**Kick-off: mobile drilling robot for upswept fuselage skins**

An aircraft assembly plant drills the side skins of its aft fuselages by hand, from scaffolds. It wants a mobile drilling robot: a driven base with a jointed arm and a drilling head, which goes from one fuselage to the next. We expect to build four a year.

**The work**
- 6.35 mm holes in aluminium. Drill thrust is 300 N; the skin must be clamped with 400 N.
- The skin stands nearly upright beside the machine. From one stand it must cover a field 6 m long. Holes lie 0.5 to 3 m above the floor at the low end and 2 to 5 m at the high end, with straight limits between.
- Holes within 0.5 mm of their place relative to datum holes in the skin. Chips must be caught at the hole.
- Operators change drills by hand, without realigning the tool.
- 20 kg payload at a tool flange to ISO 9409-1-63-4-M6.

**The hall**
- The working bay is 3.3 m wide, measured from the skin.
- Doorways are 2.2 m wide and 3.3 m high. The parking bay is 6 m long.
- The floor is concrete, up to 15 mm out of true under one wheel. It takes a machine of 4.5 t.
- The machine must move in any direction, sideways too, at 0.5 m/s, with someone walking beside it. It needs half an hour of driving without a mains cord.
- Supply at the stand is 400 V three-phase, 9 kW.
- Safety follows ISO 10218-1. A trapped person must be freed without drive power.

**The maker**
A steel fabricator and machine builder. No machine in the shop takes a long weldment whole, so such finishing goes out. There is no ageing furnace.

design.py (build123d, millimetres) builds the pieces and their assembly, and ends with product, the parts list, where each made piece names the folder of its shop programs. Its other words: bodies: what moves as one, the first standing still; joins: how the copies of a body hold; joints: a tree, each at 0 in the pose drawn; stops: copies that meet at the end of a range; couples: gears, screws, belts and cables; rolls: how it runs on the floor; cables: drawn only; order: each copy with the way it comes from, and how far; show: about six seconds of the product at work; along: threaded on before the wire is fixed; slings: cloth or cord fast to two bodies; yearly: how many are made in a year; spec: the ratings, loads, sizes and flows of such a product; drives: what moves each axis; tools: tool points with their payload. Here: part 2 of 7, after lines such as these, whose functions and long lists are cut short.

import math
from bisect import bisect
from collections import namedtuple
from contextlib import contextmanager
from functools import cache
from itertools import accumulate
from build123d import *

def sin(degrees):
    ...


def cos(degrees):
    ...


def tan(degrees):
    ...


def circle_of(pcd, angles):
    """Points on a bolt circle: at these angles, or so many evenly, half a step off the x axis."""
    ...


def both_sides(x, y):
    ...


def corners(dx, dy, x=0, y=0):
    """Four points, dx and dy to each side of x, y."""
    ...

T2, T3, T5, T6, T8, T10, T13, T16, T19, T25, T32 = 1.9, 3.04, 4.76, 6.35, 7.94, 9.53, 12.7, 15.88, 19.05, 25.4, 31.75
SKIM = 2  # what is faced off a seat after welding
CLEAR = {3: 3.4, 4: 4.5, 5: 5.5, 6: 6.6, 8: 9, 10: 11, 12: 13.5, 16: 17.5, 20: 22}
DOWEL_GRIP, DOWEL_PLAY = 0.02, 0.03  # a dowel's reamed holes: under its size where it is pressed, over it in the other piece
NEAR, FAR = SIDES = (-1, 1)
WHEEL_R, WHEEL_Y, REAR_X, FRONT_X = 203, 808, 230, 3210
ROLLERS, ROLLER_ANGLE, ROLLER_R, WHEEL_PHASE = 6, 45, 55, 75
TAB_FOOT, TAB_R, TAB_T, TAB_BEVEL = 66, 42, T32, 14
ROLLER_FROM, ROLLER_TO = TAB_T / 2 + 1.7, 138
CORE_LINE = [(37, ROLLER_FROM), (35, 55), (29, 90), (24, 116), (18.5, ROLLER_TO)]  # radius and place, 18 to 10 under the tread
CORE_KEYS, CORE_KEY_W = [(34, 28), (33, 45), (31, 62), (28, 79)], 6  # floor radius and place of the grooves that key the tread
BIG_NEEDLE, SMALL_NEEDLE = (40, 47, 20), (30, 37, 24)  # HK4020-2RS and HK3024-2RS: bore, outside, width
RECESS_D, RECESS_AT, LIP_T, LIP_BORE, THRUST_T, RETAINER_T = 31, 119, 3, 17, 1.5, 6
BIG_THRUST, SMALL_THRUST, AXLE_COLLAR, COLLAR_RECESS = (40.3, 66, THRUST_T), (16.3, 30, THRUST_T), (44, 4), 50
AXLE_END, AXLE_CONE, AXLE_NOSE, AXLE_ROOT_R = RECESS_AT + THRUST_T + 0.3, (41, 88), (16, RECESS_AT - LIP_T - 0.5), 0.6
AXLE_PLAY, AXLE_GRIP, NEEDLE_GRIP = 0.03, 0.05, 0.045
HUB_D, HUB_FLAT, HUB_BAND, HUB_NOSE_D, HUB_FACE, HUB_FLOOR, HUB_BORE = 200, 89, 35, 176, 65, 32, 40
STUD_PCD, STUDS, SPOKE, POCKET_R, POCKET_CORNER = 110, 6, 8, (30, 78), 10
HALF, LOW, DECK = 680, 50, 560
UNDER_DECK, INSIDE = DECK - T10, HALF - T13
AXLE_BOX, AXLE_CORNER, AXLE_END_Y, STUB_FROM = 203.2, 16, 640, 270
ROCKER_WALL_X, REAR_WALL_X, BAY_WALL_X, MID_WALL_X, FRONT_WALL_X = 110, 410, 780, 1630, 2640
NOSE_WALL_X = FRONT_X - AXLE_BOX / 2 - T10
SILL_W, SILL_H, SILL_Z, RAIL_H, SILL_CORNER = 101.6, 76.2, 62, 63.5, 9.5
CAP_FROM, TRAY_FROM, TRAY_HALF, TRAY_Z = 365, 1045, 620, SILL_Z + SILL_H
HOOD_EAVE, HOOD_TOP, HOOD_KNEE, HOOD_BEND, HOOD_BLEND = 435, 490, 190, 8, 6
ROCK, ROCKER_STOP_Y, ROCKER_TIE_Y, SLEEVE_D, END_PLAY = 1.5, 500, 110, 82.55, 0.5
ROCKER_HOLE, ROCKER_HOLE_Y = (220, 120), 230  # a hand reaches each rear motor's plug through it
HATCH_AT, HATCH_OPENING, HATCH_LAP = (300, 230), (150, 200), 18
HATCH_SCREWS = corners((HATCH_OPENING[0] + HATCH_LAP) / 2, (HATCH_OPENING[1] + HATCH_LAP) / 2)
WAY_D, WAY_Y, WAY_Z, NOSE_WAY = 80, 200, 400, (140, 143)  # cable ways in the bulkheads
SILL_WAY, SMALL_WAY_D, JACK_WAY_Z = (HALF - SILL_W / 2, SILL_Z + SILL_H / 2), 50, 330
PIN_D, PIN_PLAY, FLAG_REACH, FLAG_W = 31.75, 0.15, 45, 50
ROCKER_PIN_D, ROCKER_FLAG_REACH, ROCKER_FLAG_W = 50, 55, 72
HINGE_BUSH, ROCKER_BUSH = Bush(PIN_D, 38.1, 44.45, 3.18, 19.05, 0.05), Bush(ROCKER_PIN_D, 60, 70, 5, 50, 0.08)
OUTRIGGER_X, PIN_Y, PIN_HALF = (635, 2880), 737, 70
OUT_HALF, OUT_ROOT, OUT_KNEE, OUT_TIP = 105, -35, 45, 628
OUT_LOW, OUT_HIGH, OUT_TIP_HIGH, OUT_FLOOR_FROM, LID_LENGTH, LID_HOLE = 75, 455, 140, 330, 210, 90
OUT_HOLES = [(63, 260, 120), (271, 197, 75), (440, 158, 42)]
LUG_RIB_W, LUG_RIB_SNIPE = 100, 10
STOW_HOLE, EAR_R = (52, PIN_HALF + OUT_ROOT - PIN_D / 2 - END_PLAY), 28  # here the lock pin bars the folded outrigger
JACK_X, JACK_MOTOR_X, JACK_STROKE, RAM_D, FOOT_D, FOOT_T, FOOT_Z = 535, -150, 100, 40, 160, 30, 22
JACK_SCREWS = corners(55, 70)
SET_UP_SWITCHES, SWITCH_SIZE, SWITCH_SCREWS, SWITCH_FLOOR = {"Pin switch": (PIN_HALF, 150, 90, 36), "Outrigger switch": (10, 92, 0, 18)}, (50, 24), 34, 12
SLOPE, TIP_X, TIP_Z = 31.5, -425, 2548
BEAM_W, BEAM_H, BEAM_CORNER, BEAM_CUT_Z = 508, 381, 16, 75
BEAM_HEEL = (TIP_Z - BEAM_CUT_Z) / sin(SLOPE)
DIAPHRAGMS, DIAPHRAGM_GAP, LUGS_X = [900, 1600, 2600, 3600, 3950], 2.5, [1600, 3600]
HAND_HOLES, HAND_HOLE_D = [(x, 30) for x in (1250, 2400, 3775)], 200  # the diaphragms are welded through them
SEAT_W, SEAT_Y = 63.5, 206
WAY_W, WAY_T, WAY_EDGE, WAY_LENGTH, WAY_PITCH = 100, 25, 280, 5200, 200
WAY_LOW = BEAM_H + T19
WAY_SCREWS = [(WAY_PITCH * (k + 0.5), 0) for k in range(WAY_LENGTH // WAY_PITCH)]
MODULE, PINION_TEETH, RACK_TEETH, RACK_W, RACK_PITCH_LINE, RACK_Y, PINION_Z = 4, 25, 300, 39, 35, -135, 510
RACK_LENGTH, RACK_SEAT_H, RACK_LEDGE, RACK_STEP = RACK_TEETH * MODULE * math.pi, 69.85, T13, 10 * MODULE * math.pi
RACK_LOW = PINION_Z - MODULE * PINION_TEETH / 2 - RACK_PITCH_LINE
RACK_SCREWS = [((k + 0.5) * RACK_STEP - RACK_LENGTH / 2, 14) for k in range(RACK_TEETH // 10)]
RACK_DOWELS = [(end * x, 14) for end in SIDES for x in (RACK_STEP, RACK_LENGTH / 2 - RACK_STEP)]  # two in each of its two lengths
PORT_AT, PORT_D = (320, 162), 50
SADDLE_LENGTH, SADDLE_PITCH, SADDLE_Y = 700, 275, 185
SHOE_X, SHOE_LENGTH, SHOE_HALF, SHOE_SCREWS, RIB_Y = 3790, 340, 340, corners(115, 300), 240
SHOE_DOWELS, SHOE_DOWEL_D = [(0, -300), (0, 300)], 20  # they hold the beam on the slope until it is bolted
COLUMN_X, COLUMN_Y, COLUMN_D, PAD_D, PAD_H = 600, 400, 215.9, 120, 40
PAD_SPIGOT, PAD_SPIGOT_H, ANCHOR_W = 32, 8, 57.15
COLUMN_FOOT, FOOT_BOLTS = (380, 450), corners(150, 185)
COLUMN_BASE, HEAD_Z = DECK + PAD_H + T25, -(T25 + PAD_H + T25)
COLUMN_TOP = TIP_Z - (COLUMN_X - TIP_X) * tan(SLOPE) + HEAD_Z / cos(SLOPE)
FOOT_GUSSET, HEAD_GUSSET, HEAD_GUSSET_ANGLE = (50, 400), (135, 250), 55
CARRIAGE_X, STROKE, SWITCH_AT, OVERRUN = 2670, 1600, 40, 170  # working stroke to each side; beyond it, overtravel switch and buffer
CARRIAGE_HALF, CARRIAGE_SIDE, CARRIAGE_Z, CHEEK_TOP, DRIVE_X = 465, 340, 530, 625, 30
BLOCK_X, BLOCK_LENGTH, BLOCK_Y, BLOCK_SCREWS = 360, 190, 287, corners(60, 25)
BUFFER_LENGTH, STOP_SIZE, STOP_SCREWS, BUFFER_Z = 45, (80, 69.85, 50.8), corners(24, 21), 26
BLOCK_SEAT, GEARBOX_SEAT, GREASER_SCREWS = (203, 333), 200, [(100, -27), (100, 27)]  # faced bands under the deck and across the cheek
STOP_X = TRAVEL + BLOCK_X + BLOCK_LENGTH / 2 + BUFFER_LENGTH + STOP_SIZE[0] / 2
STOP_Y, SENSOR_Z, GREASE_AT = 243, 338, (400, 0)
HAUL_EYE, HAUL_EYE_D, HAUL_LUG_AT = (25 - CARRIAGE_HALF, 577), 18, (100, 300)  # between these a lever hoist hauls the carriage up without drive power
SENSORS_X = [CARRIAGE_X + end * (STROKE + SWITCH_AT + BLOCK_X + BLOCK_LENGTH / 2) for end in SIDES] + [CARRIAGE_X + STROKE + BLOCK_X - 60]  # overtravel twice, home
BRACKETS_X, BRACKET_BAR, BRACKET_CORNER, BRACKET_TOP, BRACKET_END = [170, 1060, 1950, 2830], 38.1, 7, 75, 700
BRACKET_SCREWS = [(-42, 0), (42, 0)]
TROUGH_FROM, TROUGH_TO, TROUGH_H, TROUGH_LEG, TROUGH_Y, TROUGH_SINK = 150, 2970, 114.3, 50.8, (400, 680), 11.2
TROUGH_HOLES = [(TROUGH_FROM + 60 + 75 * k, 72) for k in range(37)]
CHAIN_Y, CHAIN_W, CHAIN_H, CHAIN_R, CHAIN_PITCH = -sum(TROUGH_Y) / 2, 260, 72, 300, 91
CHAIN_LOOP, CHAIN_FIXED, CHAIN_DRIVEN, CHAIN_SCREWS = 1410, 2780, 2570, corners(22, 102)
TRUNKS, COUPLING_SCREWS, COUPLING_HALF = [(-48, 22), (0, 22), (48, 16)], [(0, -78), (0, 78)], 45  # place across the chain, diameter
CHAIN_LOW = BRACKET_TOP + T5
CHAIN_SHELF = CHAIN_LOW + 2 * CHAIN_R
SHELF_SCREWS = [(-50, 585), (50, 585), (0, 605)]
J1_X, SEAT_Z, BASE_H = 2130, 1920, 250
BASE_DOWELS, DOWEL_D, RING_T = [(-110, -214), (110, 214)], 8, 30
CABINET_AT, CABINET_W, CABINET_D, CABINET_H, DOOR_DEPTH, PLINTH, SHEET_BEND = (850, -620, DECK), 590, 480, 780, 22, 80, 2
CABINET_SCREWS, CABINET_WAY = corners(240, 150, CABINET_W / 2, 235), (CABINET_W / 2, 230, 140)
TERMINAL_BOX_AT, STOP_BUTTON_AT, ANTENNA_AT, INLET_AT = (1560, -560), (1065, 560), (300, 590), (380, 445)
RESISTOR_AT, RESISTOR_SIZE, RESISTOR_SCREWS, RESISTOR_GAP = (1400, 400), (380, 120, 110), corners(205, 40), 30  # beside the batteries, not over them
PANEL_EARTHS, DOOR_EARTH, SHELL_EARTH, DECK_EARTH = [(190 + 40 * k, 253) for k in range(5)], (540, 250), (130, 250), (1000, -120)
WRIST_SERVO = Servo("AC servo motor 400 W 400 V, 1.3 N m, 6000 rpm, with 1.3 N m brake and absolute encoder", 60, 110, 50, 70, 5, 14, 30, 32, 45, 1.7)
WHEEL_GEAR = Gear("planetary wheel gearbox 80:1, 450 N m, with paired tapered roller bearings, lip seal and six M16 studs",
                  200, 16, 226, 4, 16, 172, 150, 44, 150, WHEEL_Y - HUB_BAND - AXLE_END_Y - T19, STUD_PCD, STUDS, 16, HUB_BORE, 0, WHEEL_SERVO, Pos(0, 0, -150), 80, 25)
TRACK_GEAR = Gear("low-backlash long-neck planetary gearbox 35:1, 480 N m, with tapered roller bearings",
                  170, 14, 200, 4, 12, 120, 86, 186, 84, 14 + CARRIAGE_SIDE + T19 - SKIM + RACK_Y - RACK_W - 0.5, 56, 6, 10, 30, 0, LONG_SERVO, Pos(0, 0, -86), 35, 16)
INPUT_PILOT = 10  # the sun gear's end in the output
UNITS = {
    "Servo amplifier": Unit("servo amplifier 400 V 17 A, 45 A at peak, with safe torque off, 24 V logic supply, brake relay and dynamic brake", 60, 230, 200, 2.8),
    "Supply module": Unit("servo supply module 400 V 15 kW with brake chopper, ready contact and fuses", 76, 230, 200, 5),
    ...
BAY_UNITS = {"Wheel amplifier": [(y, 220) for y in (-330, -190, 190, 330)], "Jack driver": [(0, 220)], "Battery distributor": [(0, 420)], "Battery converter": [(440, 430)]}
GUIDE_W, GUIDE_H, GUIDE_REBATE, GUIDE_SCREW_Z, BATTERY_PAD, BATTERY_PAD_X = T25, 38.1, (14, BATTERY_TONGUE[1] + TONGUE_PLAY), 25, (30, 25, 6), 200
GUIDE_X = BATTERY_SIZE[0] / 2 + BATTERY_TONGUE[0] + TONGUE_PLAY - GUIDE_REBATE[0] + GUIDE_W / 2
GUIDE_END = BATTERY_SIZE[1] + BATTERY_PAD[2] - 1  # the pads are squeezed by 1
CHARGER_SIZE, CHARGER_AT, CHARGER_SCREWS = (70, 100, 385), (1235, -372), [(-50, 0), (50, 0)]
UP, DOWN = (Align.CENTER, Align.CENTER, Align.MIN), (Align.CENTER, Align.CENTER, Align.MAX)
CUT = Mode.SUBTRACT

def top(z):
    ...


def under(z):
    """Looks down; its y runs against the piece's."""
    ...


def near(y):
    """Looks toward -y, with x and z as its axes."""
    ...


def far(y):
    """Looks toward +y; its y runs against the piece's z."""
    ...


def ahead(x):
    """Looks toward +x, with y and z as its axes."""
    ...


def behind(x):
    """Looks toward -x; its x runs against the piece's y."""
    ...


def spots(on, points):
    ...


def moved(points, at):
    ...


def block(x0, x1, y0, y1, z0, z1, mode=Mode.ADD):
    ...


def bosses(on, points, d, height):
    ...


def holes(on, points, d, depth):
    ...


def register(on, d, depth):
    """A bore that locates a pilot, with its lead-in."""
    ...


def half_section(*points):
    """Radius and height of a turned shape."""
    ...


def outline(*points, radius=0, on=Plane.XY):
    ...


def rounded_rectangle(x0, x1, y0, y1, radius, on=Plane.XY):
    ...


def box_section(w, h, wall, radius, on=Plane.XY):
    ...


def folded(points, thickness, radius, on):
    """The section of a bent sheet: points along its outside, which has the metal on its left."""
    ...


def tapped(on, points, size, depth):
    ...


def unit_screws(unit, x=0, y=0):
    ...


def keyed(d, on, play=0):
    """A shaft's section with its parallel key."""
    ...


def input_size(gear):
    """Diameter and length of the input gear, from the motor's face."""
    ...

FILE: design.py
@cache
def make_gear_input(gear):
    d, length = input_size(gear)
    with BuildPart() as pinion:
        bosses(top(5), [(0, 0)], d, length - 5)
        if not gear.bore:
            bosses(top(length), [(0, 0)], INPUT_PILOT, 6)
        if gear.servo:
            extrude(keyed(gear.servo.shaft, top(5), 0.02), gear.servo.reach - 4, mode=CUT)
        else:
            bosses(under(5), [(0, 0)], WRIST_SERVO.shaft, 25)
            extrude(keyed(WRIST_SERVO.shaft, top(-20)), 18)
    return pinion.part


# ---------------------------------------------------------------- mecanum wheel


def tread_point(angle):
    """Radius and place along a roller whose outline lies on the wheel's circle."""
    centres = WHEEL_R - ROLLER_R
    along = centres * cos(ROLLER_ANGLE) ** 2 / sin(ROLLER_ANGLE) * tan(angle) + WHEEL_R * sin(ROLLER_ANGLE) * sin(angle)
    return math.hypot(1, cos(ROLLER_ANGLE) * tan(angle)) * (WHEEL_R * cos(angle) - centres), along


def spoke_pocket(on):
    with BuildSketch(on) as sketch:
        Circle(POCKET_R[1])
        Circle(POCKET_R[0], mode=CUT)
        with PolarLocations(0, STUDS // 2, angular_range=180):
            Rectangle(HUB_NOSE_D, SPOKE, mode=CUT)
        fillet(sketch.vertices(), POCKET_CORNER)
    return sketch.sketch


@cache
def make_wheel_hub():
    with BuildPart() as hub:
        with BuildSketch(top(-HUB_BAND)):
            RegularPolygon(HUB_FLAT, ROLLERS, major_radius=False, rotation=180 / ROLLERS)
            Circle(HUB_D / 2, mode=Mode.INTERSECT)
        extrude(amount=2 * HUB_BAND)
        bosses(top(HUB_BAND), [(0, 0)], HUB_NOSE_D, HUB_FACE - HUB_BAND)
        holes(top(HUB_FACE), [(0, 0)], HUB_BORE, HUB_FACE + HUB_BAND)
        chamfer(hub.edges().group_by(Axis.Z)[-1], 1)
        extrude(spoke_pocket(top(HUB_FLOOR - HUB_BAND)), HUB_FACE + HUB_BAND, mode=CUT)
        holes(top(HUB_FLOOR - HUB_BAND), circle_of(STUD_PCD, STUDS), CLEAR[16], HUB_FLOOR)
    return hub.part


@cache
def make_roller_tab():
    """Its foot is bevelled from both sides and welded right through; the weld's toes are ground."""
    foot = WHEEL_R - ROLLER_R - HUB_FLAT
    with BuildPart() as tab:
        with BuildSketch():
            Circle(TAB_R)
            Rectangle(TAB_FOOT, foot, align=(Align.CENTER, Align.MAX))
            fillet([v for v in vertices() if abs(abs(v.X) - TAB_FOOT / 2) < 0.01 and v.Y > 1 - foot], 20)
        extrude(amount=TAB_T)
        chamfer(tab.edges().filter_by(Axis.X).group_by(Axis.Y)[0], TAB_BEVEL)
        holes(top(TAB_T), [(0, 0)], COLLAR_RECESS, AXLE_COLLAR[1])
        register(top(TAB_T - AXLE_COLLAR[1]), BIG_NEEDLE[0], TAB_T)
    return tab.part


@cache
def make_roller_axle():
    """A long cone, not a step, leads from each big journal to the small one."""
    seat, big, small = (BIG_NEEDLE[0] + AXLE_GRIP) / 2, (BIG_NEEDLE[0] - AXLE_PLAY) / 2, (SMALL_NEEDLE[0] - AXLE_PLAY) / 2
    nose, shoulder, collar = AXLE_NOSE[0] / 2, AXLE_NOSE[1], AXLE_COLLAR[0] / 2
    low, high = TAB_T / 2 - AXLE_COLLAR[1], TAB_T / 2 - AXLE_ROOT_R
    half = [(big, AXLE_CONE[0]), (small, AXLE_CONE[1]), (small, shoulder - 0.5), (small - 0.5, shoulder), (nose, shoulder), (nose, AXLE_END - 0.5), (nose - 0.5, AXLE_END), (0, AXLE_END)]
    middle = [(big, -TAB_T / 2), (seat, -TAB_T / 2), (seat, low), (collar, low), (collar, high), (big, high)]  # it is pressed in up to this collar
    with BuildPart() as axle:
        with BuildSketch(Plane.XZ) as section:
            Polygon(*((r, -z) for r, z in half[::-1]), *middle, *half, align=None)
            fillet([section.vertices().sort_by_distance(root)[0] for root in ((big, high, 0), (seat, low, 0))], AXLE_ROOT_R)
        revolve(axis=Axis.Z)
        tapped(top(AXLE_END), [(0, 0)], 8, 16)
        tapped(under(-AXLE_END), [(0, 0)], 8, 16)
    return axle.part


def core_outline():
    """Radius and place round the roller's core, without its grooves."""
    big, small = (BIG_NEEDLE[1] - NEEDLE_GRIP) / 2, (SMALL_NEEDLE[1] - NEEDLE_GRIP) / 2
    seat, lip = ROLLER_FROM + BIG_NEEDLE[2], RECESS_AT - LIP_T
    return [(big + 0.5, ROLLER_FROM), *CORE_LINE, (RECESS_D / 2, ROLLER_TO), (RECESS_D / 2, RECESS_AT), (LIP_BORE / 2, RECESS_AT), (LIP_BORE / 2, lip),
            (small, lip), (small, lip - SMALL_NEEDLE[2]), (big - 2, seat), (big, seat), (big, ROLLER_FROM + 0.5)]


@cache
def make_roller_core():
    with BuildPart() as core:
        revolve(half_section(*core_outline()), Axis.Z)
        for r, z in CORE_KEYS:
            revolve(rounded_rectangle(r, ROLLER_R, z, z + CORE_KEY_W, 0, Plane.XZ), Axis.Z, mode=CUT)
    return core.part


@cache
def make_roller_tread():
    with BuildPart() as tread:
        with BuildSketch(Plane.XZ) as section:
            with BuildLine():
                crown = ThreePointArc(tread_point(0), tread_point(21), tread_point(32))
                Polyline(crown @ 1, (0, (crown @ 1).Y), (0, 0), crown @ 0)
            make_face()
            Polygon((WHEEL_R, ROLLER_FROM), (WHEEL_R, ROLLER_TO), *CORE_LINE[::-1], align=None, mode=Mode.INTERSECT)
            fillet(section.vertices().group_by(Axis.Y)[-1].sort_by(Axis.X)[-1], 3)
            with Locations(*CORE_KEYS):
                Rectangle(CORE_KEY_W, CORE_KEY_W, align=Align.MIN)
        revolve(axis=Axis.Z)
    return tread.part


@cache
def make_roller_retainer():
    rim = RECESS_D / 2 - 1.5
    with BuildPart() as retainer:
        revolve(half_section((CLEAR[8] / 2, 0), (rim, 0), (rim, RETAINER_T - 1), (rim - 1, RETAINER_T), (CLEAR[8] / 2, RETAINER_T)), Axis.Z)
    return retainer.part


# ---------------------------------------------------------------- frame: bulkheads are drawn across, as y and z; side plates along, as x and z


def bulkhead(half, height):
    return rounded_rectangle(-half, half, LOW, height, 0)


@cache
def make_rocker_bulkhead():
    with BuildPart() as plate:
        extrude(bulkhead(HALF - T10, HOOD_EAVE), T10)
        holes(top(T10), [(0, WHEEL_R)], ROCKER_PIN_D, T10)
    return plate.part


@cache
def make_rear_bulkhead():
    with BuildPart() as plate:
        extrude(bulkhead(INSIDE, UNDER_DECK), T10)
        holes(top(T10), both_sides(WAY_Y, WAY_Z), WAY_D, T10)
        holes(top(T10), [(0, WHEEL_R)], ROCKER_PIN_D, T10)
        holes(top(T10), [(0, WHEEL_R + ROCKER_FLAG_REACH)], 8, T10)
    return plate.part


@cache
def make_bay_bulkhead():
    with BuildPart() as plate:
        extrude(bulkhead(INSIDE, UNDER_DECK), T10)
        holes(top(T10), both_sides(WAY_Y, WAY_Z), WAY_D, T10)
        holes(top(T10), both_sides(*SILL_WAY), SMALL_WAY_D, T10)
        holes(top(T10), [p for name, places in BAY_UNITS.items() for at in places for p in unit_screws(UNITS[name], *at)], 5, T10)
    return plate.part


@cache
def make_middle_bulkhead():
    with BuildPart() as plate:
        extrude(bulkhead(HALF, UNDER_DECK), T10)
        for side in SIDES:
            block(side * (HALF - SILL_W), side * HALF, LOW, SILL_Z + SILL_H, 0, T10, CUT)
    return plate.part


@cache
def make_front_bulkhead():
    with BuildPart() as plate:
        extrude(bulkhead(INSIDE, UNDER_DECK), T10)
        holes(top(T10), both_sides(*SILL_WAY), SMALL_WAY_D, T10)
    return plate.part


def below_beam(x, depth):
    """Height at x of a plane that lies so deep under the beam."""
    return TIP_Z - (x - TIP_X) * tan(SLOPE) - depth / cos(SLOPE)


@cache
def make_nose_bulkhead():
    with BuildPart() as plate:
        extrude(bulkhead(INSIDE, UNDER_DECK), T10)
        extrude(rounded_rectangle(-CAP_FROM + 15, CAP_FROM - 15, round(below_beam(NOSE_WALL_X, 30)), DECK + 50, 25), T10, mode=CUT)
        holes(top(T10), both_sides(*NOSE_WAY), WAY_D, T10)
    return plate.part


@cache
def make_side_plate(length, hinge, lock):
    """lock: the lock pin stands behind (-1) or ahead of (1) the hinge's middle."""
    with BuildPart() as plate:
        extrude(rounded_rectangle(0, length, LOW, UNDER_DECK, 0), T13)
        holes(top(T13), [(hinge, JACK_WAY_Z)], SMALL_WAY_D, T13)  # for the cables of jack and switches
        for x, z, turn, _ in SET_UP_SWITCHES.values():
            holes(top(T13), moved(circle_of(SWITCH_SCREWS, (turn, turn + 180)), (hinge + lock * x, z)), 5, T13)
    return plate.part


def make_rear_side_plate():
    return make_side_plate(BAY_WALL_X + T10 - REAR_WALL_X, OUTRIGGER_X[0] - REAR_WALL_X, -1)


def make_front_side_plate():
    return make_side_plate(NOSE_WALL_X + T10 - FRONT_WALL_X, OUTRIGGER_X[1] - FRONT_WALL_X, 1)


@cache
def make_lug_rib(length):
    """Inside a side plate, it carries the lower hinge lug's pull to the bulkheads; x inward. Its cut corners clear their welds."""
    with BuildPart() as rib:
        extrude(rounded_rectangle(0, LUG_RIB_W, -length / 2, length / 2, 0), T10)
        chamfer(rib.edges().filter_by(Axis.Z).group_by(Axis.X)[0], LUG_RIB_SNIPE)
    return rib.part


def make_rear_lug_rib():
    return make_lug_rib(BAY_WALL_X - REAR_WALL_X - T10)


def make_front_lug_rib():
    return make_lug_rib(NOSE_WALL_X - FRONT_WALL_X - T10)


@cache
def make_sill():
    with BuildPart() as tube:
        extrude(box_section(SILL_W, SILL_H, T5, SILL_CORNER, Plane.YZ), FRONT_WALL_X - BAY_WALL_X - T10)
    return tube.part


@cache
def make_top_rail():
    with BuildPart() as tube:
        extrude(box_section(SILL_W, RAIL_H, T5, SILL_CORNER, Plane.YZ), FRONT_WALL_X - MID_WALL_X - T10)
    return tube.part


def deck_bolts():
    return [(COLUMN_X + x, side * COLUMN_Y + y) for side in SIDES for x, y in FOOT_BOLTS]


@cache
def make_deck_plate():
    x, y, _ = CABINET_AT
    with BuildPart() as plate:
        extrude(rounded_rectangle(REAR_WALL_X, MID_WALL_X + T10, -HALF, HALF, 0), T10)
        holes(top(T10), deck_bolts(), PAD_SPIGOT, T10)
        holes(top(T10), [(x + u, y + v) for u, v in CABINET_SCREWS], 8, T10)
        holes(top(T10), [(x + CABINET_WAY[0], y + CABINET_WAY[1])], CABINET_WAY[2], T10)
        holes(top(T10), [TERMINAL_BOX_AT], WAY_D, T10)
        holes(top(T10), corners(55, 97, *TERMINAL_BOX_AT) + moved(RESISTOR_SCREWS, RESISTOR_AT) + [DECK_EARTH], 6, T10)
        holes(top(T10), [STOP_BUTTON_AT, RESISTOR_AT], 16.5, T10)
        holes(top(T10), corners(32, 32, *STOP_BUTTON_AT)[::3], 5, T10)
    return plate.part


@cache
def make_anchor_block():
    """Welded under the deck, for a stud of a column's foot."""
    with BuildPart() as anchor:
        Box(ANCHOR_W, ANCHOR_W, T25, align=UP)
        holes(top(T25), [(0, 0)], 20, T25)
    return anchor.part


@cache
def make_front_cap():
    with BuildPart() as plate:
        Box(NOSE_WALL_X + T10 - FRONT_WALL_X, HALF - CAP_FROM, T10, align=UP)
    return plate.part


@cache
def make_battery_tray():
    """It lies on the sills, so that the batteries slide straight out."""
    with BuildPart() as plate:
        extrude(rounded_rectangle(TRAY_FROM, MID_WALL_X, -TRAY_HALF, TRAY_HALF, 0), T6)
        holes(top(T6), moved(CHARGER_SCREWS, CHARGER_AT), 6, T6)
    return plate.part


@cache
def make_battery_guide():
    """The batteries' tongues slide under its rebate; x along it, y toward them. The pair is welded on with a gauge between them."""
    with BuildPart() as bar:
        block(-GUIDE_END, GUIDE_END, -GUIDE_W / 2, GUIDE_W / 2, 0, GUIDE_H)
        block(-GUIDE_END, GUIDE_END, GUIDE_W / 2 - GUIDE_REBATE[0], GUIDE_W / 2, 0, GUIDE_REBATE[1], CUT)
        for end in (ahead(GUIDE_END), behind(-GUIDE_END)):
            tapped(end, [(0, GUIDE_SCREW_Z)], 8, 20)
    return bar.part


@cache
def make_battery_bar():
    """Screwed across the guides' ends from the frame's open side."""
    with BuildPart() as bar:
        block(-GUIDE_X - GUIDE_W / 2, GUIDE_X + GUIDE_W / 2, -GUIDE_H / 2, GUIDE_H / 2, 0, T13)
        holes(top(T13), both_sides(GUIDE_X, 0), CLEAR[8], T13)
    return bar.part


@cache
def make_battery_pad():
    with BuildPart() as pad:
        Box(*BATTERY_PAD, align=DOWN)
    return pad.part


@cache
def make_shoe_rib():
    x0, x1 = FRONT_WALL_X + T10, NOSE_WALL_X
    with BuildPart() as plate:
        extrude(outline((x0, WHEEL_R), (x1, WHEEL_R), (x1, below_beam(x1, T19 + T25)), (x0, below_beam(x0, T19 + T25))), T13)
    return plate.part


@cache
def make_shoe_plate():
    with BuildPart() as plate:
        extrude(rounded_rectangle(-SHOE_LENGTH / 2, SHOE_LENGTH / 2, -SHOE_HALF, SHOE_HALF, 20), T25)
        holes(top(T25), SHOE_SCREWS, 20, T25)
        holes(top(T25), SHOE_DOWELS, SHOE_DOWEL_D - DOWEL_GRIP, T25)
    return plate.part


@cache
def make_axle_stub():
    with BuildPart() as tube:
        extrude(box_section(AXLE_BOX, AXLE_BOX, T8, AXLE_CORNER), AXLE_END_Y - STUB_FROM)
    return tube.part


@cache
def make_stub_gusset():
    with BuildPart() as plate:
        extrude(outline((0, 0), (AXLE_BOX - 30, 0), (AXLE_BOX - 30, 12), (12, 110), (0, 110)), T10)
    return plate.part


@cache
def make_drive_plate():
    with BuildPart() as plate:
        extrude(rounded_rectangle(-AXLE_BOX / 2, AXLE_BOX / 2, -AXLE_BOX / 2, AXLE_BOX / 2, AXLE_CORNER), T19)
        register(top(T19), WHEEL_GEAR.body, T19)
        holes(top(T19), circle_of(WHEEL_GEAR.pcd, 4), WHEEL_GEAR.screw, T19)
    return plate.part


def rocker_holes(on):
    with BuildSketch(on) as sketch:
        with Locations((0, -ROCKER_HOLE_Y), (0, ROCKER_HOLE_Y)):
            SlotOverall(*ROCKER_HOLE, rotation=90)
    return sketch.sketch


@cache
def make_rocker_tube():
    with BuildPart() as tube:
        extrude(box_section(AXLE_BOX, AXLE_BOX, T8, AXLE_CORNER, Plane.XZ), AXLE_END_Y, both=True)
        holes(ahead(AXLE_BOX / 2), [(0, 0)], SLEEVE_D + 25.4 / 64, AXLE_BOX)  # the next inch size
        extrude(rocker_holes(top(AXLE_BOX / 2)), -T8, mode=CUT)
    return tube.part


SLEEVE_LENGTH = REAR_WALL_X - ROCKER_WALL_X - T10 - 2 * (ROCKER_BUSH.flange + END_PLAY)
SLEEVE_BORE, SLEEVE_SEAT = 53, 47


@cache
def make_rocker_sleeve():
    out, seat, end = SLEEVE_D / 2, ROCKER_BUSH.outside / 2, SLEEVE_LENGTH / 2
    half = [(SLEEVE_BORE / 2, end - SLEEVE_SEAT), (seat, end - SLEEVE_SEAT), (seat, end - 0.5), (seat + 0.5, end), (out - 1, end), (out, end - 1)]
    with BuildPart() as sleeve:
        revolve(half_section(*half, *((r, -z) for r, z in half[::-1])), Axis.Z)
    return sleeve.part


@cache
def make_rocker_stop():
    with BuildPart() as plate:
        Box(REAR_WALL_X - ROCKER_WALL_X - T10, 100, T13, align=Align.MIN)
    return plate.part


@cache
def make_pin(d, length):
    r = (d - PIN_PLAY) / 2
    with BuildPart() as pin:
        revolve(half_section((0, T6), (r - 0.5, T6), (r, T6 - 0.5), (r, 2 - length), (r - 1, -length), (0, -length)), Axis.Z)
    return pin.part


def make_rocker_pin():
    return make_pin(ROCKER_PIN_D, 314)


def make_outrigger_pin():
    return make_pin(PIN_D, 428)


@cache
def make_pin_flag(d=PIN_D, reach=FLAG_REACH, width=FLAG_W):
    with BuildPart() as flag:
        with BuildSketch():
            SlotCenterPoint((reach / 2, 0), (reach, 0), width)
        extrude(amount=T6)
        holes(top(T6), [(0, 0)], d, T6)
        holes(top(T6), [(reach, 0)], CLEAR[8], T6)
    return flag.part


def make_rocker_flag():
    return make_pin_flag(ROCKER_PIN_D, ROCKER_FLAG_REACH, ROCKER_FLAG_W)


def hood_line():
    return [(REAR_WALL_X, HOOD_TOP), (HOOD_KNEE, HOOD_TOP), (0, HOOD_EAVE), (0, LOW)]


@cache
def make_right_hood_cheek():
    with BuildPart() as plate:
        with BuildSketch() as side:
            Polygon(*hood_line(), (REAR_WALL_X, LOW), align=None)
            fillet([v for v in side.vertices() if v.X < REAR_WALL_X - 1 and v.Y > LOW + 1], HOOD_BEND + T5)
        extrude(amount=T10)
        fillet([e for e in plate.edges().group_by(Axis.Z)[-1] if e.center().X < REAR_WALL_X - 1 and e.center().Y > LOW + 1], HOOD_BLEND)
        with BuildSketch():
            with Locations((REAR_X, WHEEL_R)):
                RectangleRounded(WHEEL_GEAR.flange + 16, WHEEL_GEAR.flange + 46, 20)
        extrude(amount=T10, mode=CUT)
    return plate.part


@cache
def make_left_hood_cheek():
    with BuildPart() as plate:
        mirror(make_right_hood_cheek(), Plane.YZ)
    return plate.part


def hatch_places():
    return [(HATCH_AT[0], side * HATCH_AT[1]) for side in SIDES]


@cache
def make_rear_hood():
    with BuildPart() as hood:
        extrude(folded(hood_line(), T5, HOOD_BEND, Plane.XZ), HALF - T10, both=True)
        holes(top(HOOD_TOP), [ANTENNA_AT], 16.5, T5)
        holes(top(HOOD_TOP), [(ANTENNA_AT[0] - 70, ANTENNA_AT[1]), (ANTENNA_AT[0] + 70, ANTENNA_AT[1])], 5, T5)
        with BuildSketch(top(HOOD_TOP)):
            with Locations(*hatch_places()):
                RectangleRounded(*HATCH_OPENING, 25)
        extrude(amount=-T5, mode=CUT)
        holes(top(HOOD_TOP), [p for at in hatch_places() for p in moved(HATCH_SCREWS, at)], 5, T5)
    return hood.part


@cache
def make_hood_hatch():
    with BuildPart() as plate:
        with BuildSketch():
            RectangleRounded(HATCH_OPENING[0] + 2 * HATCH_LAP, HATCH_OPENING[1] + 2 * HATCH_LAP, HATCH_LAP / 2)
        extrude(amount=T2)
        holes(top(T2), HATCH_SCREWS, CLEAR[5], T2)
    return plate.part


# ---------------------------------------------------------------- outriggers

OUT_INSIDE = OUT_HALF - T8


@cache
def make_hinge_lug():
    """The hinge pin stands on its +y side; it is turned over for the other hand."""
    (x, y), edge = STOW_HOLE, -OUT_ROOT
    ear = [(edge, y - EAR_R - 12), (x + EAR_R, y - EAR_R), (x + EAR_R, y + EAR_R), (edge, y + EAR_R + 12)]
    with BuildPart() as lug:
        with BuildSketch() as plan:
            Polygon((HALF - PIN_Y, -OUT_HALF), (edge, -OUT_HALF), *ear, (edge, OUT_HALF), (HALF - PIN_Y, OUT_HALF), align=None)
            fillet([v for v in plan.vertices() if v.X > 0], 20)
        extrude(amount=T19)
        holes(top(T19), [(0, -PIN_HALF), (0, PIN_HALF), STOW_HOLE], PIN_D, T19)
        holes(top(T19), [(0, PIN_HALF - FLAG_REACH)], 8, T19)
    return lug.part


@cache
def make_outrigger_cheek():
    with BuildPart() as plate:
        with BuildSketch():
            Polygon((OUT_ROOT, OUT_LOW), (OUT_TIP, OUT_LOW), (OUT_TIP, OUT_TIP_HIGH), (OUT_KNEE, OUT_HIGH), (OUT_ROOT, OUT_HIGH), align=None)
            for x, z, d in OUT_HOLES:
                with Locations((x, z)):
                    Circle(d / 2, mode=CUT)
        extrude(amount=T8)
    return plate.part


@cache
def make_hinge_plate():
    with BuildPart() as plate:
        extrude(rounded_rectangle(OUT_ROOT, OUT_KNEE, -OUT_INSIDE, OUT_INSIDE, 0), T19)
        holes(top(T19), [(0, -PIN_HALF), (0, PIN_HALF)], HINGE_BUSH.outside, T19)
    return plate.part


@cache
def make_outrigger_lid():
    with BuildPart() as plate:
        extrude(rounded_rectangle(4, LID_LENGTH, -OUT_INSIDE, OUT_INSIDE, 0), T8)
        holes(top(T8), [(LID_LENGTH / 2, 0)], LID_HOLE, T8)
    return plate.part


@cache
def make_outrigger_floor():
    with BuildPart() as plate:
        extrude(rounded_rectangle(OUT_FLOOR_FROM - JACK_X, OUT_TIP - T8 - JACK_X, -OUT_INSIDE, OUT_INSIDE, 0), T19)
        holes(top(T19), [(0, 0)], RAM_D + 12, T19)
        holes(top(T19), JACK_SCREWS, 12, T19)
    return plate.part


@cache
def make_outrigger_tip():
    with BuildPart() as plate:
        extrude(rounded_rectangle(-OUT_INSIDE, OUT_INSIDE, OUT_LOW, OUT_TIP_HIGH, 0), T8)
    return plate.part


@cache
def make_set_up_switch(name):
    thick, screws = SET_UP_SWITCHES[name][-1], both_sides(SWITCH_SCREWS / 2, 0)
    with BuildPart() as switch:
        with BuildSketch():
            RectangleRounded(*SWITCH_SIZE, 3)
        extrude(amount=thick)
        holes(top(thick), screws, 10, thick - SWITCH_FLOOR)
        holes(top(thick), screws, CLEAR[5], thick)
    return switch.part


RAM_END, RAM_COLLAR = FOOT_Z + FOOT_T - OUT_LOW - T19, 230


def ram_section(grow):
    """The ram with the flat that keeps it from turning."""
    with BuildSketch(top(RAM_END)) as sketch:
        Circle(RAM_D / 2 + grow)
        with Locations((RAM_D - 3 + grow, 0)):
            Rectangle(RAM_D, RAM_D, mode=CUT)
    return sketch.sketch


@cache
def make_jack_case():
    with BuildPart() as case:
        extrude(rounded_rectangle(-72, 72, -86, 86, 14), 16)
        extrude(rounded_rectangle(-60, 66, -52, 52, 22), 85)
        revolve(half_section((0, 85), (46, 85), (40, 118), (28, 122), (28, 282), (0, 282)), Axis.Z)
        bosses(near(58), [(-35, 55)], 64, 116)
        extrude(rounded_rectangle(JACK_MOTOR_X - 62, -50, -56, 56, 18, top(24)), 106)
        holes(top(16), JACK_SCREWS, CLEAR[12], 16)
        extrude(ram_section(0.05), RAM_COLLAR - RAM_END, mode=CUT)
        holes(top(RAM_COLLAR + 15), [(0, 0)], RAM_D + 8.1, 15 + JACK_STROKE)
    return case.part


@cache
def make_jack_motor():
    with BuildPart() as motor:
        with Locations((JACK_MOTOR_X, 0, 130)):
            Cylinder(52, 20, align=UP)
        bosses(top(150), [(JACK_MOTOR_X, 0)], 124, 165)
        bosses(top(315), [(JACK_MOTOR_X, 0)], 118, 24)
        fillet(motor.edges().group_by(Axis.Z)[-1], 6)
    return motor.part


@cache
def make_jack_ram():
    with BuildPart() as ram:
        extrude(ram_section(0), RAM_COLLAR - RAM_END)
        bosses(top(RAM_COLLAR), [(0, 0)], RAM_D + 8, 15)
        holes(under(RAM_END), [(0, 0)], 12, 28)
    return ram.part


@cache
def make_jack_foot():
    with BuildPart() as foot:
        revolve(half_section((11, 0), (FOOT_D / 2 - 2, 0), (FOOT_D / 2, 2), (FOOT_D / 2, 16), (30, FOOT_T), (CLEAR[12] / 2, FOOT_T), (CLEAR[12] / 2, 15), (11, 15)), Axis.Z)
    return foot.part


# ---------------------------------------------------------------- columns


@cache
def make_levelling_pad():
    """Its spigot keeps it in place on the slope."""
    spigot = (PAD_SPIGOT - 0.3) / 2
    with BuildPart() as pad:
        Cylinder(PAD_D / 2, PAD_H, align=UP)
        chamfer(pad.edges().filter_by(GeomType.CIRCLE), 2)
        revolve(half_section((0, 0), (spigot, 0), (spigot, 1 - PAD_SPIGOT_H), (spigot - 1, -PAD_SPIGOT_H), (0, -PAD_SPIGOT_H)), Axis.Z)
        holes(top(PAD_H), [(0, 0)], CLEAR[20], PAD_H + PAD_SPIGOT_H)
    return pad.part


@cache
def make_column_foot():
    x, y = COLUMN_FOOT[0] / 2, COLUMN_FOOT[1] / 2
    with BuildPart() as plate:
        extrude(rounded_rectangle(-x, x, -y, y, 30), T25)
        holes(top(T25), FOOT_BOLTS, CLEAR[20], T25)
        holes(top(T25), [(0, 0)], WAY_D, T25)  # vent
    return plate.part


@cache
def make_column_pipe():
    height = COLUMN_TOP - COLUMN_BASE
    with BuildPart() as pipe:
        Cylinder(COLUMN_D / 2, height + COLUMN_D, align=UP)
        Cylinder(COLUMN_D / 2 - T6, height + COLUMN_D, align=UP, mode=CUT)
        split(bisect_by=Plane((0, 0, height), z_dir=(sin(SLOPE), 0, cos(SLOPE))), keep=Keep.BOTTOM)
    return pipe.part


@cache
def make_foot_gusset():
    with BuildPart() as plate:
        extrude(outline((0, 0), (FOOT_GUSSET[0], 0), (FOOT_GUSSET[0], 12), (10, FOOT_GUSSET[1]), (0, FOOT_GUSSET[1])), T10)
    return plate.part


@cache
def make_head_gusset(rise):
    """Under the column's head, where it climbs (1) or falls (-1); x from the pipe's axis, y from its top."""
    slope, drop, r0 = rise * tan(SLOPE) * sin(HEAD_GUSSET_ANGLE), T10 / 2 * tan(SLOPE) * cos(HEAD_GUSSET_ANGLE), COLUMN_D / 2
    r1, low = r0 + HEAD_GUSSET[0], -HEAD_GUSSET[1]
    with BuildPart() as plate:
        extrude(outline((r0, low), (r0 + 10, low), (r1, slope * r1 - drop - 15), (r1, slope * r1 - drop), (r0, slope * r0 - drop)), T10)
    return plate.part


def make_rear_head_gusset():
    return make_head_gusset(1)


def make_front_head_gusset():
    return make_head_gusset(-1)


@cache
def make_column_head():
    long, short, bolts = SADDLE_PITCH + 60, 140, [(k * SADDLE_PITCH, SADDLE_Y) for k in (-1, 0, 1)]
    r, deep = PAD_SPIGOT / 2, PAD_SPIGOT_H + 1
    with BuildPart() as recess:
        revolve(half_section((0, 0), (r, 0), (r, -deep), (0, -deep - r / tan(59))), Axis.Z)
    with BuildPart() as plate:
        extrude(outline((-long, 135), (long, 135), (long, 240), (short, COLUMN_Y + 135), (-short, COLUMN_Y + 135), (-long, 240), radius=30), T25)
        holes(top(T25), bolts, CLEAR[20], T25)
        with Locations(*spots(top(T25), bolts)):
            add(recess.part, mode=CUT)
    return plate.part


# ---------------------------------------------------------------- beam and track


def bracket_screws():
    return [(x + u, BRACKET_TOP - BRACKET_BAR / 2 + v) for x in BRACKETS_X for u, v in BRACKET_SCREWS]


def sensor_screws(x):
    return [(x - 22, -SENSOR_Z), (x + 22, -SENSOR_Z)]

@cache
def make_beam_tube():
    with BuildPart() as tube:
        extrude(box_section(BEAM_W, BEAM_H, T8, BEAM_CORNER, Plane((T10, 0, BEAM_H / 2), x_dir=(0, 1, 0), z_dir=(1, 0, 0))), BEAM_HEEL + 2 * BEAM_H)
        split(bisect_by=Plane((BEAM_HEEL, 0, 0), z_dir=(-sin(SLOPE), 0, cos(SLOPE))), keep=Keep.TOP)
        holes(near(-BEAM_W / 2), bracket_screws(), 8, T8)
        holes(near(-BEAM_W / 2), [PORT_AT], PORT_D, T8)
        holes(top(BEAM_H), HAND_HOLES, HAND_HOLE_D, T8)
        holes(far(BEAM_W / 2), [p for x in SENSORS_X for p in sensor_screws(x)], 5, T8)
    return tube.part


@cache
def make_beam_cap():
    with BuildPart() as plate:
        extrude(rounded_rectangle(-BEAM_W / 2, BEAM_W / 2, 0, BEAM_H, BEAM_CORNER), T10)
    return plate.part


@cache
def make_beam_sole():
    with BuildPart() as plate:
        extrude(rounded_rectangle(-8, round(BEAM_H / sin(SLOPE)) + 8, -BEAM_W / 2 - 8, BEAM_W / 2 + 8, 8), T6)
    return plate.part


@cache
def make_beam_diaphragm():
    """It stands on the tube's floor and clears walls, roof and seam; the fillets bridge the gap."""
    y, high = BEAM_W / 2 - T8 - DIAPHRAGM_GAP, BEAM_H - T8 - DIAPHRAGM_GAP
    with BuildPart() as plate:
        with BuildSketch():
            add(rounded_rectangle(-y, y, T8, high, 25))
            with Locations((0, high)):
                RectangleRounded(80, 24, 8, mode=CUT)
        extrude(amount=T6)
        holes(top(T6), [(0, BEAM_H / 2)], 220, T6)
    return plate.part


@cache
def make_lifting_lug():
    with BuildPart() as lug:
        with BuildSketch() as side:
            Polygon((-80, 0), (80, 0), (80, 20), (25, 85), (-25, 85), (-80, 20), align=None)
            fillet(side.vertices().group_by(Axis.Y)[-1], 30)
        extrude(amount=T19)
        holes(top(T19), [(0, 42)], 36, T19)
    return lug.part


@cache
def make_haul_lug():
    """On the beam's left wall, below the path of the roller blocks; y outward. It takes the shackle of the lever hoist."""
    with BuildPart() as lug:
        with BuildSketch() as plan:
            Polygon((-60, 0), (60, 0), (25, 45), (25, 95), (-25, 95), (-25, 45), align=None)
            fillet(plan.vertices().group_by(Axis.Y)[-1], 20)
        extrude(amount=T19)
        holes(top(T19), [(0, 70)], HAUL_EYE_D, T19)
    return lug.part


@cache
def make_upper_saddle():
    with BuildPart() as plate:
        extrude(rounded_rectangle(-SADDLE_LENGTH / 2, SADDLE_LENGTH / 2, -BEAM_W / 2, BEAM_W / 2, 15), T25)
        holes(top(T25), [(k * SADDLE_PITCH, side * SADDLE_Y) for k in (-1, 0, 1) for side in SIDES], 20, T25)
    return plate.part


@cache
def make_lower_saddle():
    with BuildPart() as plate:
        extrude(rounded_rectangle(-SHOE_LENGTH / 2, SHOE_LENGTH / 2, -SHOE_HALF, SHOE_HALF, 20), T19)
        holes(top(T19), SHOE_SCREWS, CLEAR[20], T19)
        holes(top(T19), SHOE_DOWELS, SHOE_DOWEL_D + 0.5, T19)
    return plate.part


@cache
def make_guideway_seat():
    """Welded on in two lengths, and milled along the whole beam to a face and a shoulder for the guideway; y outward."""
    half = WAY_LENGTH / 4
    with BuildPart() as bar:
        block(-half, half, -SEAT_W / 2, SEAT_W / 2, 0, T25)
        block(-half, half, WAY_EDGE - WAY_W - SEAT_Y, SEAT_W / 2, T19, T25, CUT)
        holes(top(T19), [(x - half, y) for x, y in WAY_SCREWS if x < 2 * half], 12, T19)
    return bar.part


def stop_threads():
    """In the guideway's top, at both ends of the stroke."""
    return top(WAY_T), [(CARRIAGE_X - T10 + end * STOP_X + u, STOP_Y - SEAT_Y + v) for end in SIDES for u, v in STOP_SCREWS], 10, 20


@cache
def make_guideway(side):
    """x from its upper end, y from its screws; outward is +y (1) or -y (-1). Its butted lengths are drawn as one"""
    with BuildPart() as way:
        block(0, WAY_LENGTH, side * (WAY_EDGE - WAY_W - SEAT_Y), side * (WAY_EDGE - SEAT_Y), 0, WAY_T)
        holes(top(WAY_T), WAY_SCREWS, CLEAR[12], WAY_T)
        holes(top(WAY_T), WAY_SCREWS, 20, 13)
        holes(*guideway_threads(side))
    return way.part


def guideway_threads(side):
    on, points, size, depth = stop_threads()
    return on, [(x, side * y) for x, y in points], size, depth


@cache
def make_rack_seat():
    """Welded on in two lengths, and milled with the guideways' seats to a ledge and a back for the rack."""
    half, low = RACK_LENGTH / 4, BEAM_H - RACK_LOW
    with BuildPart() as bar:
        block(-half, half, -RACK_LEDGE, T32 - RACK_LEDGE, low, low + RACK_SEAT_H)
        block(-half, half, -RACK_LEDGE, 0, 0, RACK_SEAT_H, CUT)
        for points, d in ((RACK_SCREWS, 10), (RACK_DOWELS, DOWEL_D - DOWEL_GRIP)):
            holes(near(0), [(x - half, z) for x, z in points if x > 0], d, T32 - RACK_LEDGE)
    return bar.part


@cache
def make_rack():
    """Its butted lengths are drawn as one"""
    pitch, root, tip = MODULE * math.pi, RACK_PITCH_LINE - 1.25 * MODULE, RACK_PITCH_LINE + MODULE
    tooth = pitch / 4 - 0.05
    flanks = [(-tooth - 1.25 * MODULE * tan(20), root), (-tooth + MODULE * tan(20), tip), (tooth - MODULE * tan(20), tip), (tooth + 1.25 * MODULE * tan(20), root)]
    teeth = [((k + 0.5) * pitch - RACK_LENGTH / 2 + u, z) for k in range(RACK_TEETH) for u, z in flanks]
    with BuildPart() as rack:
        extrude(outline((-RACK_LENGTH / 2, 0), (-RACK_LENGTH / 2, root), *teeth, (RACK_LENGTH / 2, root), (RACK_LENGTH / 2, 0), on=Plane.XZ), RACK_W)
        holes(near(-RACK_W), RACK_SCREWS, CLEAR[10], RACK_W)
        holes(near(-RACK_W), RACK_SCREWS, 17.5, 11)
        holes(near(-RACK_W), RACK_DOWELS, DOWEL_D + DOWEL_PLAY, RACK_W)
    return rack.part


@cache
def make_pinion():
    pitch_r, width = MODULE * PINION_TEETH / 2, RACK_W
    base_r, root_r, tip_r = pitch_r * cos(20), pitch_r - 1.25 * MODULE, pitch_r + MODULE

    def flank(r, side):
        pressure = math.acos(min(base_r / r, 1))
        angle = 90 / PINION_TEETH - 0.06 + math.degrees(tan(20) - math.radians(20) - math.tan(pressure) + pressure)
        return Vector(r * cos(angle), side * r * sin(angle))

    with BuildPart() as pinion:
        with BuildSketch(mode=Mode.PRIVATE) as tooth:
            with BuildLine():
                for side in SIDES:
                    ThreePointArc(flank(base_r, side), flank(pitch_r, side), flank(tip_r, side))
                Line(flank(tip_r, -1), flank(tip_r, 1))
                Polyline(flank(base_r, -1), flank(root_r - 1, -1), flank(root_r - 1, 1), flank(base_r, 1))
            make_face()
        with BuildSketch():
            Circle(root_r)
            with PolarLocations(0, PINION_TEETH):
                add(tooth.sketch)
        extrude(amount=width)
        holes(top(width), [(0, 0)], TRACK_GEAR.spigot, width)
        holes(top(width), circle_of(TRACK_GEAR.out_pcd, TRACK_GEAR.out_screws), CLEAR[10], width)
        holes(top(width), circle_of(TRACK_GEAR.out_pcd, TRACK_GEAR.out_screws), 17.5, 11)
    return pinion.part


@cache
def make_roller_block(length=BLOCK_LENGTH):
    """Under z = 0, y outward; its rollers take the guideway from above, below and outside."""
    low, edge, out = WAY_LOW - CARRIAGE_Z, WAY_EDGE - BLOCK_Y, CARRIAGE_SIDE - BLOCK_Y - 10
    with BuildPart() as case:
        extrude(rounded_rectangle(-length / 2, length / 2, low - 38, 0, 12, near(out)), out + 80)
        block(-length, length, -90, edge + 0.05, low - 0.05, low + WAY_T + 0.05, CUT)
        block(-length, length, -90, BEAM_W / 2 + 4 - BLOCK_Y, low - 50, low, CUT)
        if length == BLOCK_LENGTH:
            bosses(far(out), [(-48, 56), (48, 56)], 76, 6)
            holes(far(out + 6), [(-48, 56), (48, 56)], 48, 4)
        holes(Plane.XY, BLOCK_SCREWS, 12, 24)
    return case.part


def make_rail_clamp():
    return make_roller_block(160)


@cache
def make_stop_block():
    length, width, height = STOP_SIZE
    with BuildPart() as stop:
        Box(length, width, height, align=UP)
        holes(top(height), STOP_SCREWS, CLEAR[10], height)
        holes(top(height), STOP_SCREWS, 17.5, 11)
        tapped(ahead(length / 2), [(0, BUFFER_Z)], 10, 20)
    return stop.part


@cache
def make_buffer():
    with BuildPart() as buffer:
        Cylinder(22.5, BUFFER_LENGTH, align=UP)
        fillet(buffer.edges().group_by(Axis.Z)[-1], 10)
        Cylinder(5, 16, align=DOWN)
    return buffer.part


@cache
def make_track_sensor():
    with BuildPart() as sensor:
        extrude(rounded_rectangle(-30, 30, -20, 15, 4), 26)
        holes(top(26), [(-22, 0), (22, 0)], CLEAR[5], 26)
    return sensor.part


@cache
def make_port_cap(d=PORT_D, rim=62):
    plug = (d + 0.6) / 2
    with BuildPart() as cap:
        revolve(half_section((0, 10), (rim - 12, 10), (rim, 4), (rim, 0), (plug, 0), (plug, -12), (plug - 2, -14), (0, -14)), Axis.Z)
    return cap.part


def make_hand_hole_cap():
    return make_port_cap(HAND_HOLE_D, HAND_HOLE_D / 2 + 12)


def trough_screws():
    return [TROUGH_Y[0] + 30, TROUGH_Y[1] - 30]


@cache
def make_bracket_foot():
    with BuildPart() as plate:
        extrude(rounded_rectangle(-58, 58, -30, 30, 10), T10)
        holes(top(T10), BRACKET_SCREWS, CLEAR[8], T10)
    return plate.part


@cache
def make_trough_bracket():
    """z outward from the beam's middle, y up."""
    with BuildPart() as tube:
        extrude(box_section(BRACKET_BAR, BRACKET_BAR, T5, BRACKET_CORNER, top(BEAM_W / 2 + T10)), BRACKET_END - BEAM_W / 2 - T10)
        holes(far(BRACKET_BAR / 2), [(0, -z) for z in trough_screws()] + moved(COUPLING_SCREWS, (0, CHAIN_Y)), 5, T5)
    return tube.part


def chain_screws(end):
    return [(end - 45 + u, CHAIN_Y + v) for u, v in CHAIN_SCREWS]


@cache
def make_trough_wall(side):
    """Its leg points toward +y (1) or -y (-1), under the chain."""
    wall = -TROUGH_Y[side > 0]
    seats = [(x, side * 30) for x in BRACKETS_X]
    with BuildPart() as angle:
        extrude(outline((0, 0), (side * TROUGH_LEG, 0), (side * TROUGH_LEG, T5), (side * T5, T5), (side * T5, TROUGH_H), (0, TROUGH_H), on=ahead(TROUGH_FROM)), TROUGH_TO - TROUGH_FROM)
        holes(near(min(0, side * T5)), TROUGH_HOLES, 9, T5)
        with Locations(*spots(top(T5), seats)):
            CounterSinkHole(CLEAR[5] / 2, TROUGH_SINK / 2, T5, 90)
        holes(top(T5), [(x, y - wall) for x, y in chain_screws(CHAIN_FIXED) if abs(y - wall) < TROUGH_LEG], CLEAR[6], T5)
    return angle.part


@cache
def make_cable_coupling():
    with BuildPart() as coupling:
        extrude(rounded_rectangle(-19, 19, -86, 86, 6), 4)
        block(-6, 6, -68, 68, 0, 66)
        bosses(ahead(-COUPLING_HALF), [(y, T5 + CHAIN_H / 2) for y, _ in TRUNKS], 40, 2 * COUPLING_HALF)
        holes(top(4), COUPLING_SCREWS, CLEAR[5], 4)
    return coupling.part


def chain_place(run):
    """Middle and heading of the chain, so far along it from its fixed end: x, z, degrees."""
    middle, lower, loop = CHAIN_LOW + CHAIN_H / 2, CHAIN_FIXED - CHAIN_LOOP, math.pi * CHAIN_R
    turn = math.degrees(min(max(run - lower, 0), loop) / CHAIN_R)
    return CHAIN_LOOP + max(lower - run, 0) + max(run - lower - loop, 0) - CHAIN_R * sin(turn), middle + CHAIN_R * (1 - cos(turn)), -turn


CHAIN_LENGTH = CHAIN_FIXED + CHAIN_DRIVEN - 2 * CHAIN_LOOP + math.pi * CHAIN_R


@cache
def make_cable_chain():
    links = round(CHAIN_LENGTH / CHAIN_PITCH)
    step, centre = CHAIN_LENGTH / links, (CHAIN_LOOP, CHAIN_LOW + CHAIN_H / 2 + CHAIN_R)
    joints = [Location((x, z), turn) for x, z, turn in (chain_place(k * step) for k in range(1, links))]
    middles = [Location((x, z), turn) for x, z, turn in (chain_place((k + 0.5) * step) for k in range(1, links - 1))]
    with BuildPart() as chain:
        with BuildSketch(mode=Mode.PRIVATE) as band:
            with Locations(centre):
                Circle(CHAIN_R + CHAIN_H / 2)
                Circle(CHAIN_R - CHAIN_H / 2, mode=CUT)
                Rectangle(2 * CHAIN_R, 4 * CHAIN_R, align=(Align.MIN, Align.CENTER), mode=CUT)
            for end, z in ((CHAIN_FIXED, CHAIN_LOW), (CHAIN_DRIVEN, CHAIN_SHELF)):
                with Locations((CHAIN_LOOP, z)):
                    Rectangle(end - CHAIN_LOOP, CHAIN_H, align=Align.MIN)
            with Locations(*joints):
                Circle(9, mode=CUT)
                with Locations((0, -CHAIN_H / 2), (0, CHAIN_H / 2)):
                    Rectangle(6, 34, mode=CUT)
        for y in (CHAIN_W / 2, 14 - CHAIN_W / 2):
            extrude(band.sketch.moved(near(CHAIN_Y + y).location), 14)
        with BuildSketch(near(CHAIN_Y + CHAIN_W / 2 - 14)):
            with Locations(*middles):
                with Locations((0, 6 - CHAIN_H / 2), (0, CHAIN_H / 2 - 6)):
                    Rectangle(52, 8)
            with Locations((CHAIN_FIXED - 45, CHAIN_LOW + 4), (CHAIN_DRIVEN - 45, CHAIN_SHELF + 4)):
                Rectangle(80, 8)
        extrude(amount=CHAIN_W - 28)
        holes(top(CHAIN_LOW + 8), chain_screws(CHAIN_FIXED), CLEAR[6], 8)
        holes(top(CHAIN_SHELF + 8), chain_screws(CHAIN_DRIVEN), CLEAR[6], 8)
    return chain.part


# ---------------------------------------------------------------- carriage

CARRIAGE_TOP, SHELF_X, GREASER_AT = CARRIAGE_Z - SKIM + T19, CHAIN_DRIVEN - CARRIAGE_X - 45, (DRIVE_X, RACK_Y - RACK_W / 2)


def block_places():
    """The four roller blocks, and the clamp between the far ones."""
    return [(end * BLOCK_X, side * BLOCK_Y) for side in SIDES for end in SIDES] + [(0, BLOCK_Y)]


@cache
def make_carriage_deck():
    with BuildPart() as plate:
        extrude(rounded_rectangle(-CARRIAGE_HALF, CARRIAGE_HALF, -CARRIAGE_SIDE, CARRIAGE_SIDE, 0), T19)
        extrude(rounded_rectangle(DRIVE_X - 65, DRIVE_X + 65, -CARRIAGE_SIDE - 30, RACK_Y + 60, 20), T19, mode=CUT)
        for side in SIDES:
            block(-CARRIAGE_HALF, CARRIAGE_HALF, side * BLOCK_SEAT[0], side * BLOCK_SEAT[1], 0, SKIM, CUT)
        holes(top(T19), [(x + u, y + v) for x, y in block_places() for u, v in BLOCK_SCREWS], CLEAR[12], T19)
        holes(top(T19), [(GREASE_AT[0], GREASE_AT[1] + y) for y in (-45, 45)] + moved(GREASER_SCREWS, GREASER_AT), 6, T19)
    return plate.part


@cache
def make_plain_cheek():
    end, low, belly = CARRIAGE_HALF, CARRIAGE_Z - 10, PINION_Z - 92
    with BuildPart() as plate:
        extrude(outline((-end, low), (-250, low), (-130, belly), (170, belly), (250, low), (end, low), (end, CHEEK_TOP - 35), (end - 60, CHEEK_TOP), (60 - end, CHEEK_TOP),
                        (-end, CHEEK_TOP - 35), radius=12), T19)
        holes(top(T19), [HAUL_EYE], HAUL_EYE_D, T19)
    return plate.part


@cache
def make_carriage_cheek():
    """On the drive's side: the gearbox stands in a register, on a seat that is faced after welding."""
    seat = Pos(DRIVE_X, PINION_Z, T19 - SKIM)
    with BuildPart() as plate:
        add(make_plain_cheek())
        block(DRIVE_X - GEARBOX_SEAT / 2, DRIVE_X + GEARBOX_SEAT / 2, 0, CHEEK_TOP, T19 - SKIM, T19, CUT)
        register(seat, TRACK_GEAR.body, T19)
        holes(seat, circle_of(TRACK_GEAR.pcd, 4), TRACK_GEAR.screw, T19)
        holes(top(T19), [(SHELF_X + x, z) for x, z in SHELF_SCREWS], 8, T19)
    return plate.part


def above_deck(x):
    """How far the arm's seat lies above the carriage's deck, x ahead of J1."""
    return SEAT_Z - below_beam(J1_X + x, -CARRIAGE_TOP)
